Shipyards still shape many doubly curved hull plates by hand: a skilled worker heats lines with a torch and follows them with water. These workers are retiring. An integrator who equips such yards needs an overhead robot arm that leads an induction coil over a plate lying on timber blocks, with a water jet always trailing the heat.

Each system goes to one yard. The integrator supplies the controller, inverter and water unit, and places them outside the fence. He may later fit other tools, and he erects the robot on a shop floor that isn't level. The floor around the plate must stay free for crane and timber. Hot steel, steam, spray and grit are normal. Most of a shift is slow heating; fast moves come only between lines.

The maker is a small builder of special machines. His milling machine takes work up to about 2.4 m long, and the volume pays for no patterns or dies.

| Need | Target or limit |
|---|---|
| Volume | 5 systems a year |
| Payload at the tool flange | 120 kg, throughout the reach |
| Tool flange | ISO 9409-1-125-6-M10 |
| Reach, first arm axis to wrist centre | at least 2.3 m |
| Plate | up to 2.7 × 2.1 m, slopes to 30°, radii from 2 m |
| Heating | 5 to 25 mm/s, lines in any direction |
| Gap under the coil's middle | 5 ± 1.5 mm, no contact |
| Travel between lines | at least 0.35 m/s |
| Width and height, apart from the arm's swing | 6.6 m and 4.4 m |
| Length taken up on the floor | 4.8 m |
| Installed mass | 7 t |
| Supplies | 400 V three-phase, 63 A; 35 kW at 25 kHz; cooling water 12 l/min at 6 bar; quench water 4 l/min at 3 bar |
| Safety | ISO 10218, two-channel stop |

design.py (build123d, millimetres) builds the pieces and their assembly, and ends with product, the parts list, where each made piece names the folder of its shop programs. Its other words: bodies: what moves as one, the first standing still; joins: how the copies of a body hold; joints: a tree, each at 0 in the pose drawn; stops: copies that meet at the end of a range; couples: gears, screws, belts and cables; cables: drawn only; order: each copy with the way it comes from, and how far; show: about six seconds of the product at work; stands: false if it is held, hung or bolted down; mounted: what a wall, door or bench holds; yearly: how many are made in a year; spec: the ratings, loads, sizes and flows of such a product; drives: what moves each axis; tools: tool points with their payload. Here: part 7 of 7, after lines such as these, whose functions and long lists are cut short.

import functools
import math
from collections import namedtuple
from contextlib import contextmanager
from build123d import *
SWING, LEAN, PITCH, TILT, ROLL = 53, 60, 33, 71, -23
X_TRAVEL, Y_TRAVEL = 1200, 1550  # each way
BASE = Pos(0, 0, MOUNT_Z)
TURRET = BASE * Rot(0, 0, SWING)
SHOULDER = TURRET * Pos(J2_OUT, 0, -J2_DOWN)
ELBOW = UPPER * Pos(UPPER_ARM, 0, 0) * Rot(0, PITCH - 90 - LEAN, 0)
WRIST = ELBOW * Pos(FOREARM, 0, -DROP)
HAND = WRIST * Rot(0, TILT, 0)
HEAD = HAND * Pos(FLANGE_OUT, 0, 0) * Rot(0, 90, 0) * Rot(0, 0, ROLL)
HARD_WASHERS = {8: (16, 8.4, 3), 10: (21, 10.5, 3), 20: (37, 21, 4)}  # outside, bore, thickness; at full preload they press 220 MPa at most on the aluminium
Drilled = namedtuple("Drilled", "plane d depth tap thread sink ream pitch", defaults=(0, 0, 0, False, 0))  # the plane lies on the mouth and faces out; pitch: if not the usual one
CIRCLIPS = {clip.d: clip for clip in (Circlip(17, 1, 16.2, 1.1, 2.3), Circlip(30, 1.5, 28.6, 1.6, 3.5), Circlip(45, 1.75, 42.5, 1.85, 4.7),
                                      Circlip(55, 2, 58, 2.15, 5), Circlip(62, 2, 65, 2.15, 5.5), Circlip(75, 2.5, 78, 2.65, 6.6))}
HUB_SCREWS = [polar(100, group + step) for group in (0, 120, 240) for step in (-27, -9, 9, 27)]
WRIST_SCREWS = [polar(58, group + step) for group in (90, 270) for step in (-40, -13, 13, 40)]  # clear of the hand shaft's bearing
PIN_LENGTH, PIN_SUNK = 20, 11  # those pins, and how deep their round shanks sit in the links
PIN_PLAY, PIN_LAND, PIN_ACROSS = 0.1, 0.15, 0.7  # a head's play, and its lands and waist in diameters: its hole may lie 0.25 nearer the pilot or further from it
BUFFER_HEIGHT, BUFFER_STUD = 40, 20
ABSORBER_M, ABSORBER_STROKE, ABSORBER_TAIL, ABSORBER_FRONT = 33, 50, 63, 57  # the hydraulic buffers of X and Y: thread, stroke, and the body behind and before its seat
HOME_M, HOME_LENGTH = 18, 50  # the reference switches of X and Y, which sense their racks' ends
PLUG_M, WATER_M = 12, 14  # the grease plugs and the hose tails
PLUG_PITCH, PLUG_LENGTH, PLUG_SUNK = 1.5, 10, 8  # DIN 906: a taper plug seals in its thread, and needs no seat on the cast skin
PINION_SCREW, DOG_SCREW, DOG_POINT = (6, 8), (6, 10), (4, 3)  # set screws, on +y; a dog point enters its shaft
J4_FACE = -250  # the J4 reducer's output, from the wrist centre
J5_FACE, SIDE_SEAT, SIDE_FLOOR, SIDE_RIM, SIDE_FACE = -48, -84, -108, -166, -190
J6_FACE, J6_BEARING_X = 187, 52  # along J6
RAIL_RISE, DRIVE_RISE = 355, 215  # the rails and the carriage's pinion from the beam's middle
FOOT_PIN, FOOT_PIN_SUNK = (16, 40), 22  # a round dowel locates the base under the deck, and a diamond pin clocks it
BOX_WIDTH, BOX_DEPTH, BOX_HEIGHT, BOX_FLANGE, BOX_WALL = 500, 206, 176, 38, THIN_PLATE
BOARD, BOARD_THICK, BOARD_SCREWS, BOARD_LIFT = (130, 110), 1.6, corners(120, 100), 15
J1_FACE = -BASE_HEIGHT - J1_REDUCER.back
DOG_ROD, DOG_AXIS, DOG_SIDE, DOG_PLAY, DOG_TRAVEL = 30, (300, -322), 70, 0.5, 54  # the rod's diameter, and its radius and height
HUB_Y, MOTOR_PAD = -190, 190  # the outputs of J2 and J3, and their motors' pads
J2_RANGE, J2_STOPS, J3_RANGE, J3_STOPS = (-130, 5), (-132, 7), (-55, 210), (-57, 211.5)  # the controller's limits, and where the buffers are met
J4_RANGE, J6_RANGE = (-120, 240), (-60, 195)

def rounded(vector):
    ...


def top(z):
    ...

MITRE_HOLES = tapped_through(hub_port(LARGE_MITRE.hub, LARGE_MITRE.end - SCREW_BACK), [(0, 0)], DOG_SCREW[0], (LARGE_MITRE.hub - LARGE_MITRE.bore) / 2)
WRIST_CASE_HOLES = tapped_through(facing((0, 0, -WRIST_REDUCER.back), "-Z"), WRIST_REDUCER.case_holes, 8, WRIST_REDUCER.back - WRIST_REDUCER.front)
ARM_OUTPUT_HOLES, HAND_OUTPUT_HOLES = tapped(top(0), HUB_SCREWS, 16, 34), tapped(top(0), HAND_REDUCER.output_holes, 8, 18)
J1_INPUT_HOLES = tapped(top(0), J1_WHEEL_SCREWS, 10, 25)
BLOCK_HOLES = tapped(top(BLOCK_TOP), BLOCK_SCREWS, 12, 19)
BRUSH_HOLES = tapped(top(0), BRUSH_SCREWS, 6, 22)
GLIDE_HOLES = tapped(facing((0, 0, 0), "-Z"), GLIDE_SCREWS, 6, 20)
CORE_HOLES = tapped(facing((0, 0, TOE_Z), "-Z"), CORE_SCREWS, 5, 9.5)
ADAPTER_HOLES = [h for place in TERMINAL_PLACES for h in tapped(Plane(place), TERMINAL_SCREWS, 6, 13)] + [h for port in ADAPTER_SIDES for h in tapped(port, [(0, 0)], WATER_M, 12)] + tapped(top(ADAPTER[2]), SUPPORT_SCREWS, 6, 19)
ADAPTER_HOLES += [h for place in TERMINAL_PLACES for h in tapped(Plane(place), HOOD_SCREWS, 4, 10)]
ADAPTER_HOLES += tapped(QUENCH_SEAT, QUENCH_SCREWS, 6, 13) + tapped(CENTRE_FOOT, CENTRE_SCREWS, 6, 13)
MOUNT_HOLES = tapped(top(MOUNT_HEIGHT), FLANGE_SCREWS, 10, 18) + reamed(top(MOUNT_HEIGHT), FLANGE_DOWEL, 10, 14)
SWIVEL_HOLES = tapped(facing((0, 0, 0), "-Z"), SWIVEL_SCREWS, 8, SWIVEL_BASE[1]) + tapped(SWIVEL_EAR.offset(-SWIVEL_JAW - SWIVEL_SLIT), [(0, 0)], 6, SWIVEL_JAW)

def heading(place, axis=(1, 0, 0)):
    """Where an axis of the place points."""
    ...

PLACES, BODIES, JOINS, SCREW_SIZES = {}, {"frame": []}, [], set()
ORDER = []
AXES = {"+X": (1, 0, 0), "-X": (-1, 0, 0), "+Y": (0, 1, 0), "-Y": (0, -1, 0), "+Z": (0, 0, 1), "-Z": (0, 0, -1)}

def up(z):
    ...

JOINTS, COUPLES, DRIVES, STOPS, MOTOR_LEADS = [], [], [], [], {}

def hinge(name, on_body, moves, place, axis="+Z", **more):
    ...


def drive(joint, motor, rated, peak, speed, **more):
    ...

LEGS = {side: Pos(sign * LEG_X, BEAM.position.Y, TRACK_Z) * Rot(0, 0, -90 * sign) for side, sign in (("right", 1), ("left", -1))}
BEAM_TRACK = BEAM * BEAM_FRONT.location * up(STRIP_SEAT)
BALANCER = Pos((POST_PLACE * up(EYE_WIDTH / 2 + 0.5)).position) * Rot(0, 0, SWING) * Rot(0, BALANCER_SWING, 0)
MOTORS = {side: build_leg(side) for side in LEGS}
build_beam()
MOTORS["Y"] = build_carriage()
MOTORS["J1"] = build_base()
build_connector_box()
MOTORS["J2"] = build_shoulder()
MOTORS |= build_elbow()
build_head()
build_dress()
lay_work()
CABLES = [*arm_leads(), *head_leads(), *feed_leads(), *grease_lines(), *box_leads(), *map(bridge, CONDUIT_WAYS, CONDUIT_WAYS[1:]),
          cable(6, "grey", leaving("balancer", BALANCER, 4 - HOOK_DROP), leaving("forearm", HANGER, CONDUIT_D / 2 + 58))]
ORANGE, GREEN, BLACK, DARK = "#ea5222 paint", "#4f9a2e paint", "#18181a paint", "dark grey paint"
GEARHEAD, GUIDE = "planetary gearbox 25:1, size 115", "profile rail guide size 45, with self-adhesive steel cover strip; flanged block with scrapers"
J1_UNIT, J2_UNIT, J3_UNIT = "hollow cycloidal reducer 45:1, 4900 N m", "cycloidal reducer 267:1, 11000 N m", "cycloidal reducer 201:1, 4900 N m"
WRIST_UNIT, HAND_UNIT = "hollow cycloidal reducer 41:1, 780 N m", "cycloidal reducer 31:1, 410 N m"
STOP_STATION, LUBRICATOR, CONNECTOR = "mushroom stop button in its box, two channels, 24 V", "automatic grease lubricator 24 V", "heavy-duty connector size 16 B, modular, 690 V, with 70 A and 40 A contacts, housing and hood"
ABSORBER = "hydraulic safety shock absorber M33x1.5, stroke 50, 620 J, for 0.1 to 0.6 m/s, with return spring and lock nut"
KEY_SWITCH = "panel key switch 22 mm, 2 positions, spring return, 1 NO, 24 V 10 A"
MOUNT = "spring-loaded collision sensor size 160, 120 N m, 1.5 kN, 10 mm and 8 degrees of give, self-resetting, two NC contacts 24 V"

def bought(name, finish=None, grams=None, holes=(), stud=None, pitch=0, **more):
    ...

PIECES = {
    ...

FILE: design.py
    "J1 reducer bearing": bought(J1_UNIT, "steel", 3000),
    "J1 reducer output": bought(J1_UNIT, "blackened steel", 70000),
    "J1 reducer input": bought(J1_UNIT, "steel", 12000, J1_INPUT_HOLES),
    "J2 reducer case": bought(J2_UNIT, ORANGE, 34000),
    "J2 reducer seal": bought(J2_UNIT, "black rubber", 110, material="rubber NBR"),
    "J2 reducer O-ring": bought(J2_UNIT, "black rubber", 10, material="rubber NBR"),
    "J2 reducer bearing": bought(J2_UNIT, "steel", 3000),
    "J2 reducer output": bought(J2_UNIT, "blackened steel", 92000, ARM_OUTPUT_HOLES),
    "J2 reducer input": bought(J2_UNIT, "steel", 3600),
    "J3 reducer case": bought(J3_UNIT, ORANGE, 15000),
    "J3 reducer seal": bought(J3_UNIT, "black rubber", 80, material="rubber NBR"),
    "J3 reducer O-ring": bought(J3_UNIT, "black rubber", 8, material="rubber NBR"),
    "J3 reducer bearing": bought(J3_UNIT, "steel", 1200),
    "J3 reducer output": bought(J3_UNIT, "blackened steel", 40000, ARM_OUTPUT_HOLES),
    "J3 reducer input": bought(J3_UNIT, "steel", 2200),
    "Wrist reducer case": bought(WRIST_UNIT, ORANGE, 2300, WRIST_CASE_HOLES),
    "Wrist reducer seal": bought(WRIST_UNIT, "black rubber", 15, material="rubber NBR"),
    "Wrist reducer O-ring": bought(WRIST_UNIT, "black rubber", 4, material="rubber NBR"),
    "Wrist reducer bearing": bought(WRIST_UNIT, "steel", 140),
    "Wrist reducer output": bought(WRIST_UNIT, "blackened steel", 5000),
    "Wrist reducer input": bought(WRIST_UNIT, "steel", 700),
    "J6 reducer case": bought(HAND_UNIT, ORANGE, 1500),
    "J6 reducer seal": bought(HAND_UNIT, "black rubber", 12, material="rubber NBR"),
    "J6 reducer O-ring": bought(HAND_UNIT, "black rubber", 3, material="rubber NBR"),
    "J6 reducer bearing": bought(HAND_UNIT, "steel", 110),
    "J6 reducer output": bought(HAND_UNIT, "blackened steel", 3900, HAND_OUTPUT_HOLES),
    "J6 reducer input": bought(HAND_UNIT, "steel", 260),

    "Large mitre gear": bought("mitre gear module 2.5, 34 teeth, hardened and ground, bore 30, keyway", "steel", 510, MITRE_HOLES),
    "Small mitre gear": bought("mitre gear module 2.5, 20 teeth, hardened and ground, bore 17, keyway", "steel", 120),
    "Mitre shim": bought("support ring DIN988 17 x 24 x 1.5", "steel", 3),
    "Set screw M6x8": bought("ISO4026 M6x8"),
    "Set screw M8x20": bought("ISO4026 M8x20"),
    "Dog screw": bought("set screw with dog point ISO 4028 M6 x 10", "blackened steel", 1.3, stud=(DOG_SCREW[0], DOG_SCREW[1] - DOG_POINT[1] - 1)),
    **{f"Circlip {d}": bought(f"{'shaft circlip DIN 471' if clip.groove < d else 'bore circlip DIN 472'} {d} x {clip.thick}, groove {clip.groove} x {clip.slot}", "blackened spring steel",
                              round(0.02 * d * clip.wide * clip.thick, 1), material="spring steel", flexible=True) for d, clip in CIRCLIPS.items()},
    "Cable bush": bought("cable bush 80, flanged", "black rubber", 14, material="rubber NBR"),
    "Edge trim": bought("edge protection strip for 13 mm plate", "black rubber", 40, material="rubber EPDM"),
    "Button cap": bought("sealing cap for a push button, 12 mm hole", "black rubber", 1, material="rubber EPDM"),
    "Earth lug": bought("ring lug M6 for 10 mm2, tinned", "zinc steel", 0.7, material="copper"),
    "Nut M6": bought("ISO4032 M6"),
    "Bearing 6003 inner ring": bought("BEARING 6003"),
    "Bearing 6003 outer ring": bought("BEARING 6003"),
    "Bearing 6903 inner ring": bought("BEARING 6903"),
    "Bearing 6903 outer ring": bought("BEARING 6903"),
    "Bearing 6006 inner ring": bought("deep groove ball bearing 6006-2Z, C3", "steel", 35),
    "Bearing 6006 outer ring": bought("deep groove ball bearing 6006-2Z, C3", "steel", 80),
    "Bearing 6009 inner ring": bought("deep groove ball bearing 6009-2Z, C3", "steel", 75),
    "Bearing 6009 outer ring": bought("deep groove ball bearing 6009-2Z, C3", "steel", 170),
    "Bearing 6403 inner ring": bought("deep groove ball bearing 6403-2Z, C3", "steel", 60),
    "Bearing 6403 outer ring": bought("deep groove ball bearing 6403-2Z, C3", "steel", 210),
    "Key 5x18": bought("parallel key DIN6885 A 5 x 5 x 18, steel C45", "steel", 3.3),
    "Key 6x18": bought("parallel key DIN6885 A 6 x 6 x 18, steel C45", "steel", 4.7),
    "Tube seal": bought("rotary shaft seal 90 x 110 x 12, type A, nbr", "black rubber", 83, material="rubber NBR"),
    "Forearm seal": bought("rotary shaft seal 45 x 62 x 8, type A, nbr", "black rubber", 24, material="rubber NBR"),
    "Grease plug": bought("pipe plug DIN 906 M12x1.5, taper thread with sealant, hexagon socket 6", "zinc steel", 7, stud=(PLUG_M, PLUG_SUNK), pitch=PLUG_PITCH),
    "Rail": bought(GUIDE, "steel", 40000),
    "Rail cap": bought(GUIDE, "steel", 280),
    "Resin bed": bought("pourable epoxy chocking resin", "grey plastic", 700, material="resin"),
    "Reference switch": bought("inductive proximity switch M18x1, 24 V, 5 mm, with lock nut, IP67", "steel", 70, stud=(HOME_M, HOME_LENGTH)),
    "Chain end": bought("end bracket of a drag chain, 242 x 44 inside, with strain relief", "black plastic", 550, material="PA6-GF30"),
    "Glide bar": bought("glide bar 36 x 30 for a drag chain's trough, PE-UHMW, with M6 inserts", "black plastic", 2500, GLIDE_HOLES, material="HDPE"),
    "Water manifold": bought("water manifold with three quick couplings, 10 bar, brass", "brass", 2200, material="brass"),
    "Key switch": bought(KEY_SWITCH, "chrome", 36, stud=(22, 16), material="zinc"),
    "Key switch contacts": bought(KEY_SWITCH, "grey plastic", 23, [Drilled(top(-BOX_WALL), 22, 11, 22, 11)], material="PA6"),
    "Rail block": bought(GUIDE, "steel", 3400, BLOCK_HOLES),
    "Rack": bought("rack module 3, 30 x 29, hardened and ground", "blackened steel", 20000),
    "Rack brush": bought("block brush 44 x 24 x 55, nylon bristles 36 long on one side, with two M6 inserts", "black plastic", 80, BRUSH_HOLES, material="PA6"),
    "Buffer": bought(ABSORBER, "blackened steel", 510, stud=(ABSORBER_M, ABSORBER_TAIL)),
    "Buffer plunger": bought(ABSORBER, "steel", 120),
    "Arm buffer": bought("polyurethane buffer 63 x 40, stud M10", "#f0dcb0 plastic", 110, stud=(10, BUFFER_STUD), material="TPU"),
    "Block buffer": bought("polyurethane block buffer 110 x 46 x 40 on a steel plate, 90 Shore A", "black rubber", 420, material="TPU"),
    "Ring buffer": bought("polyurethane hollow spring 70 x 30 x 40, 90 Shore A", "black rubber", 150, material="TPU"),
    "Way cover": bought("pleated way cover, rigid PVC 4 mm", "#141414 plastic", 5500, material="PVC"),
    "Terminal box": bought("terminal box 300 x 400 x 150, IP65, with terminals", "light grey paint", 7000),
    "Stop station": bought(STOP_STATION, "yellow plastic", 150, material="PC"),
    "Stop button": bought(STOP_STATION, "red plastic", 40, material="PC"),
    "Transformer": bought("matching transformer 35 kW 25 kHz, water-cooled", "#dcdcde paint", 60000),
    "Lubricator": bought(LUBRICATOR, BLACK, 1100),
    "Lubricator cup": bought(LUBRICATOR, "#c8781e plastic", 90, material="PC"),
    "Socket": bought(CONNECTOR, "grey paint", 260, material="aluminium"),
    "Plug hood": bought(CONNECTOR, "grey paint", 380, material="aluminium"),
    "Battery": bought("encoder battery 3.6 V 8.5 Ah, lithium thionyl chloride, fused, in its holder", "black plastic", 110, material="ABS"),
    "Board spacer": bought("brass spacer 15 long, tapped M3 through", "brass", 2, [Drilled(top(BOARD_LIFT), 3, BOARD_LIFT, 3, BOARD_LIFT)], material="brass"),
    "Coil adapter": bought("output transformer 35 kW 25 kHz, water-cooled, potted, with two copper pads and a junction for ten sensors", "#1c1c1e plastic", 9000, ADAPTER_HOLES, material="copper"),
    "Hose barb": bought("hose tail M14x1.5 with sealing edge, for 10 mm push-lock hose, brass", "brass", 30, stud=(WATER_M, 9), material="brass"),
    "Quench nozzle": bought("flat-jet ball nozzle M14x1.5, 4 l/min at 3 bar, brass", "brass", 50, stud=(WATER_M, 9), material="brass"),
    "Flux core": bought("flux concentrator 146 x 14 for 8 mm tube, iron-powder composite with a ceramic face and two inserts", "#26222a paint", 1400, CORE_HOLES, material="ferrite"),
    "Gap sensor": bought("laser distance sensor 24 V, blue, for hot steel, 100 to 300 mm, 4 to 20 mA, IP67", "grey paint", 280, material="aluminium"),
    "Feeler switch": bought("limit switch 24 V with a spring whisker, IP67", "grey paint", 90, material="zinc"),
    "Collision sensor case": bought(MOUNT, BLACK, 1700, material="aluminium"),
    "Collision sensor output": bought(MOUNT, BLACK, 1100, MOUNT_HOLES, material="aluminium"),
    "Harness clamp": bought("hinged cable clamp 54, on a foot", "black plastic", 110, material="PA6-GF30"),
    "Base clamp": bought("hinged cable clamp 76, on a foot", "black plastic", 170, material="PA6-GF30"),
    "Bundle clamp": bought("hinged cable clamp 110, on a foot", "black plastic", 230, material="PA6-GF30"),
    "Link clamp": bought("hinged cable clamp 36, on a foot", "black plastic", 90, material="PA6-GF30"),
    "Conduit clamp": bought("hinged conduit clip 130, on a foot", "#2c2c30 plastic", 950, material="PA6-GF30"),
    "Swivel ring": bought("conduit guide ring 130 on a locking swivel, with brass inserts", "#2c2c30 plastic", 900, SWIVEL_HOLES, material="PA6-GF30"),
    "Upper conduit": bought("ribbed robot conduit 130, upper length", "#38383e plastic", 9100, material="TPU"),
    "Middle conduit": bought("ribbed robot conduit 130, middle length", "#38383e plastic", 3500, material="TPU"),
    "Lower conduit": bought("ribbed robot conduit 130, lower length", "#38383e plastic", 9300, material="TPU"),
    "Head conduit": bought("ribbed robot conduit 130, end length", "#38383e plastic", 500, material="TPU"),
    "Conduit hanger": bought("hinged conduit clip 130 with an eye", "black plastic", 330, material="PA6-GF30"),
    "Balancer": bought("spring balancer 9 to 15 kg, 3 m of rope", "#ece8d8 paint", 4200),
    "Nut M20": bought("ISO4032 M20"),
    "Large washer M6": bought("large or penny washer ISO7093 M6, 18 x 1.6, zinc steel", "zinc steel", 2.8),
    "Washer M12": bought("ISO7089 M12"),
    **{f"Hardened washer M{m}": bought(f"hardened washer {bore} x {d} x {thick}, 45 HRC", "blackened steel", round(0.0062 * (d**2 - bore**2) * thick, 1)) for m, (d, bore, thick) in HARD_WASHERS.items()},
    "Dowel 6x20": bought("ISO2338 6x20"),
    **{f"Diamond pin {d}x{length}": bought(f"diamond locating pin, hardened and ground, shank {d} m6, head {d - PIN_PLAY:g}, {length} long", "steel", grams)
       for d, length, grams in ((6, PIN_LENGTH, 3.5), (10, PIN_LENGTH, 9.6), (*FOOT_PIN, 49))},
    "Dowel 16x40": bought("ISO2338 16x40"),
    "Countersunk screw M10x30": bought("ISO10642 M10x30"),
    "Hull plate": bought("hull plate 16 mm, shop-primed", "#ffffff paint", 590000, prop=True),
    "Timber": bought("oak baulk 220 x 210", "#2a2420 paint", 14000, material="oak", prop=True),
    "Near left chock": bought("oak chock", "#2a2420 paint", 7000, material="oak", prop=True),
    "Near right chock": bought("oak chock", "#2a2420 paint", 7000, material="oak", prop=True),
    "Far left chock": bought("oak chock", "#2a2420 paint", 7000, material="oak", prop=True),
    "Far right chock": bought("oak chock", "#2a2420 paint", 7000, material="oak", prop=True),
    **{f"Screw M{m}x{length}": bought(f"ISO4762 M{m}x{length}") for m, length in sorted(SCREW_SIZES)},
}
for name in ("Screw M12x50", "Screw M16x55", "Screw M16x140"):  # painted over with the arm
    PIECES[name]["finish"] = ORANGE
for name, entry in PIECES.items():
    if "bought" not in entry:
        entry["folder"] = name.lower().replace(" ", "_")

GEAR_TRAINS, JOINTS = JOINTS, []
for name, on_body, moves, axis, travel in (("X", "frame", "gantry", [0, 1, 0], X_TRAVEL), ("Y", "gantry", "carriage", [1, 0, 0], Y_TRAVEL)):
    JOINTS.append({"name": name, "type": "slide", "on": on_body, "moves": moves, "at": rounded((LEGS["right"] if name == "X" else BEAM_TRACK * Pos(0, RAIL_RISE)).position), "axis": axis, "range": [-travel, travel]})
hinge("J1", "carriage", "turret", BASE * up(J1_FACE), range=[-143, 217])
hinge("J2", "turret", "upper arm", SHOULDER * Pos(0, HUB_Y), "+Y", range=list(J2_RANGE))
hinge("J3", "upper arm", "forearm", ELBOW * Pos(0, HUB_Y), "+Y", range=list(J3_RANGE))
hinge("J4", "forearm", "wrist", WRIST * Pos(J4_FACE), "+X", range=list(J4_RANGE))
hinge("J5", "wrist", "hand", WRIST * Pos(0, J5_FACE), "+Y", range=[-120 - TILT, 120 - TILT])
hinge("J6", "hand", "flange", HAND * Pos(J6_FACE), "+X", range=list(J6_RANGE))
hinge("balancer", "upper arm", "balancer", BALANCER, "+Y", slack=True)
JOINTS.append({"name": "dog", "type": "slide", "on": "turret", "moves": "dog", "at": rounded((TURRET * Pos(DOG_AXIS[0], 0, DOG_AXIS[1])).position), "axis": rounded(heading(TURRET, AXES["+Y"])), "range": [-DOG_TRAVEL, DOG_TRAVEL]})

# Rated: the motor's torque times the ratio and 0.8, or the reducer's rating if that is less. Peak: the drivers' limit, twice that; on X no more than rated, to spare its buffers; on J2, twice the greatest load that it holds.
drive("X", MOTORS["right"], 6200, 6200, 400)
drive("Y", MOTORS["Y"], 3100, 6200, 500)
drive("J1", MOTORS["J1"], 4500, 9000, 110)
drive("J2", MOTORS["J2"], 11000, 16000, 100)  # the top speed is for light loads; the full load at full reach is lifted at 34 degrees a second
drive("J3", MOTORS["J3"], 4500, 9000, 110)
drive("J4", MOTORS["J4"], 780, 1560, 140)
drive("J5", MOTORS["J5"], 780, 1560, 150, **{"with": "J4"})
drive("J6", MOTORS["J6"], 410, 820, 220, **{"with": "J5"})  # it turns with J4 too

product = {
    "name": "Overhead plate-forming robot",
    "yearly": 5,
    "pieces": PIECES,
    "bodies": BODIES,
    "joins": JOINS,
    "joints": JOINTS + GEAR_TRAINS,
    "stops": STOPS,
    "couples": COUPLES,
    "drives": DRIVES,
    "tools": [{"on": "Tool flange-1", "at": rounded(HEAD.position), "payload_kg": 120}],
    # Controller, inverter and water unit stand outside the cell's fence, with their breakers; their festoon ends in the clamp on the right column,
    #   at its terminal box and its water manifold. A link cable in the tray behind the beam feeds the left column's box.
    # 400 V three-phase, 63 A, to nine servo drivers: J2 (37 A, 54 A peak), J1 and J3 (17 A, 34 A peak) and 6 x 2.2 kW (6 A, 12 A peak, but the two of X are limited to 6 A).
    #   Each has a power lead with its earth and a brake pair: X from the terminal boxes, Y from the drag chain, J1 to J3 (4 x 6 mm2 for 90 C, M40 plugs)
    #   by the connector box's first socket, J2 on its 70 A contacts, and J4 to J6 (4 x 2.5 mm2, M23 plugs) by its second, then through the cable tube.
    # 24 V, 16 A, from the controller: nine brakes of 1 A, each clamped at 36 V so that it closes at once. Those of the arm are switched twice, by the safety
    #   relay and by the brake board (fused 8 A), whose diodes keep its rail from reversing when the relay opens; the key switch feeds the board's release buttons from a line of its own (fused 2 A).
    #   Also the five gap sensors (4 to 20 mA inputs), the four feeler switches and the collision sensor by the fourth socket, the three reference switches and the lubricator.
    # 5 V, 2 A, from each driver's encoder input: nine screened leads, those of the arm by the third socket; the 3.6 V battery keeps their turns.
    # 600 V, 25 kHz, 35 kW, from the inverter: drag chain, matching transformer, red water-cooled coaxial cable, coil adapter, coil.
    # Cooling water, 6 bar, 12 l/min: one hose through drag chain and conduit to the coil; it goes on through the coil adapter and back by the second.
    # Quench water, 3 bar, 4 l/min: the third hose, from the water unit's valve to the nozzle that is aimed behind the coil.
    # Earth: from the terminal boxes to the columns, from the sockets to the connector box, the base and the carriage, and from the transformer to the tool plate.
    # The two stop buttons, the fence's gate, the feelers, the collision sensor and the middle gap sensor's 2 mm limit open the safety relay, which takes away torque, closes the brakes and cuts the inverter.
    #   So does the controller's speed monitor, if an axis comes within 10 degrees of a limit at more than a quarter of its top speed.
    "cables": CABLES,
    "order": ORDER,
    "show": [
        {"move": {"X": -190, "Y": 35, "J2": -1, "J3": -3, "J5": -7, "J6": 15, "balancer": 1}, "seconds": 0.5},  # lift off the plate
        {"move": {"X": -380, "Y": 69, "J3": -0.1, "J4": -2, "J5": -15, "J6": 28.6}, "seconds": 0.5},  # down to the first heating line, with the jet behind the coil
        {"move": {"X": 856, "Y": -263}, "seconds": 2.2, "steady": True},  # heat along the plate's lowest line
        {"move": {"X": 560, "Y": -480, "J1": -15, "J2": -18, "J3": -10, "J4": 15, "J5": -25, "J6": 15, "balancer": 18}, "seconds": 0.8},  # lift and swing over
        {"move": {"X": -260, "Y": -250, "J1": -30, "J2": -24, "J3": -8, "J4": -2.2, "J5": -11, "J6": 0, "balancer": 24}, "seconds": 1},  # back, in the air
        {"move": {"X": -235, "Y": -114, "J2": -20, "J3": -0.1, "J5": -7.9, "balancer": 20}, "seconds": 0.6},  # down to the second line, square to the flank
        {"move": {"X": 798, "Y": -391}, "seconds": 2, "steady": True},  # heat the same way, so that the jet trails again
        {"move": {"X": 600, "Y": -470, "J1": -15, "J2": -16, "J3": -10, "J4": -12, "J5": 8, "J6": 15, "balancer": 16}, "seconds": 0.8},  # lift
        {"move": {"X": 0, "Y": 0, "J1": 0, "J2": 0, "J3": 0, "J4": 0, "J5": 0, "J6": 0, "balancer": 0}, "seconds": 1.1},  # home
    ],
    "stands": False,
    "mounted": [f"Track bed-{k + 1}" for k in range(len(PLACES["Track bed"]))],  # on the floor's own M20 anchors
    "spec": {"grams": 5800000, "volts": 400},
}
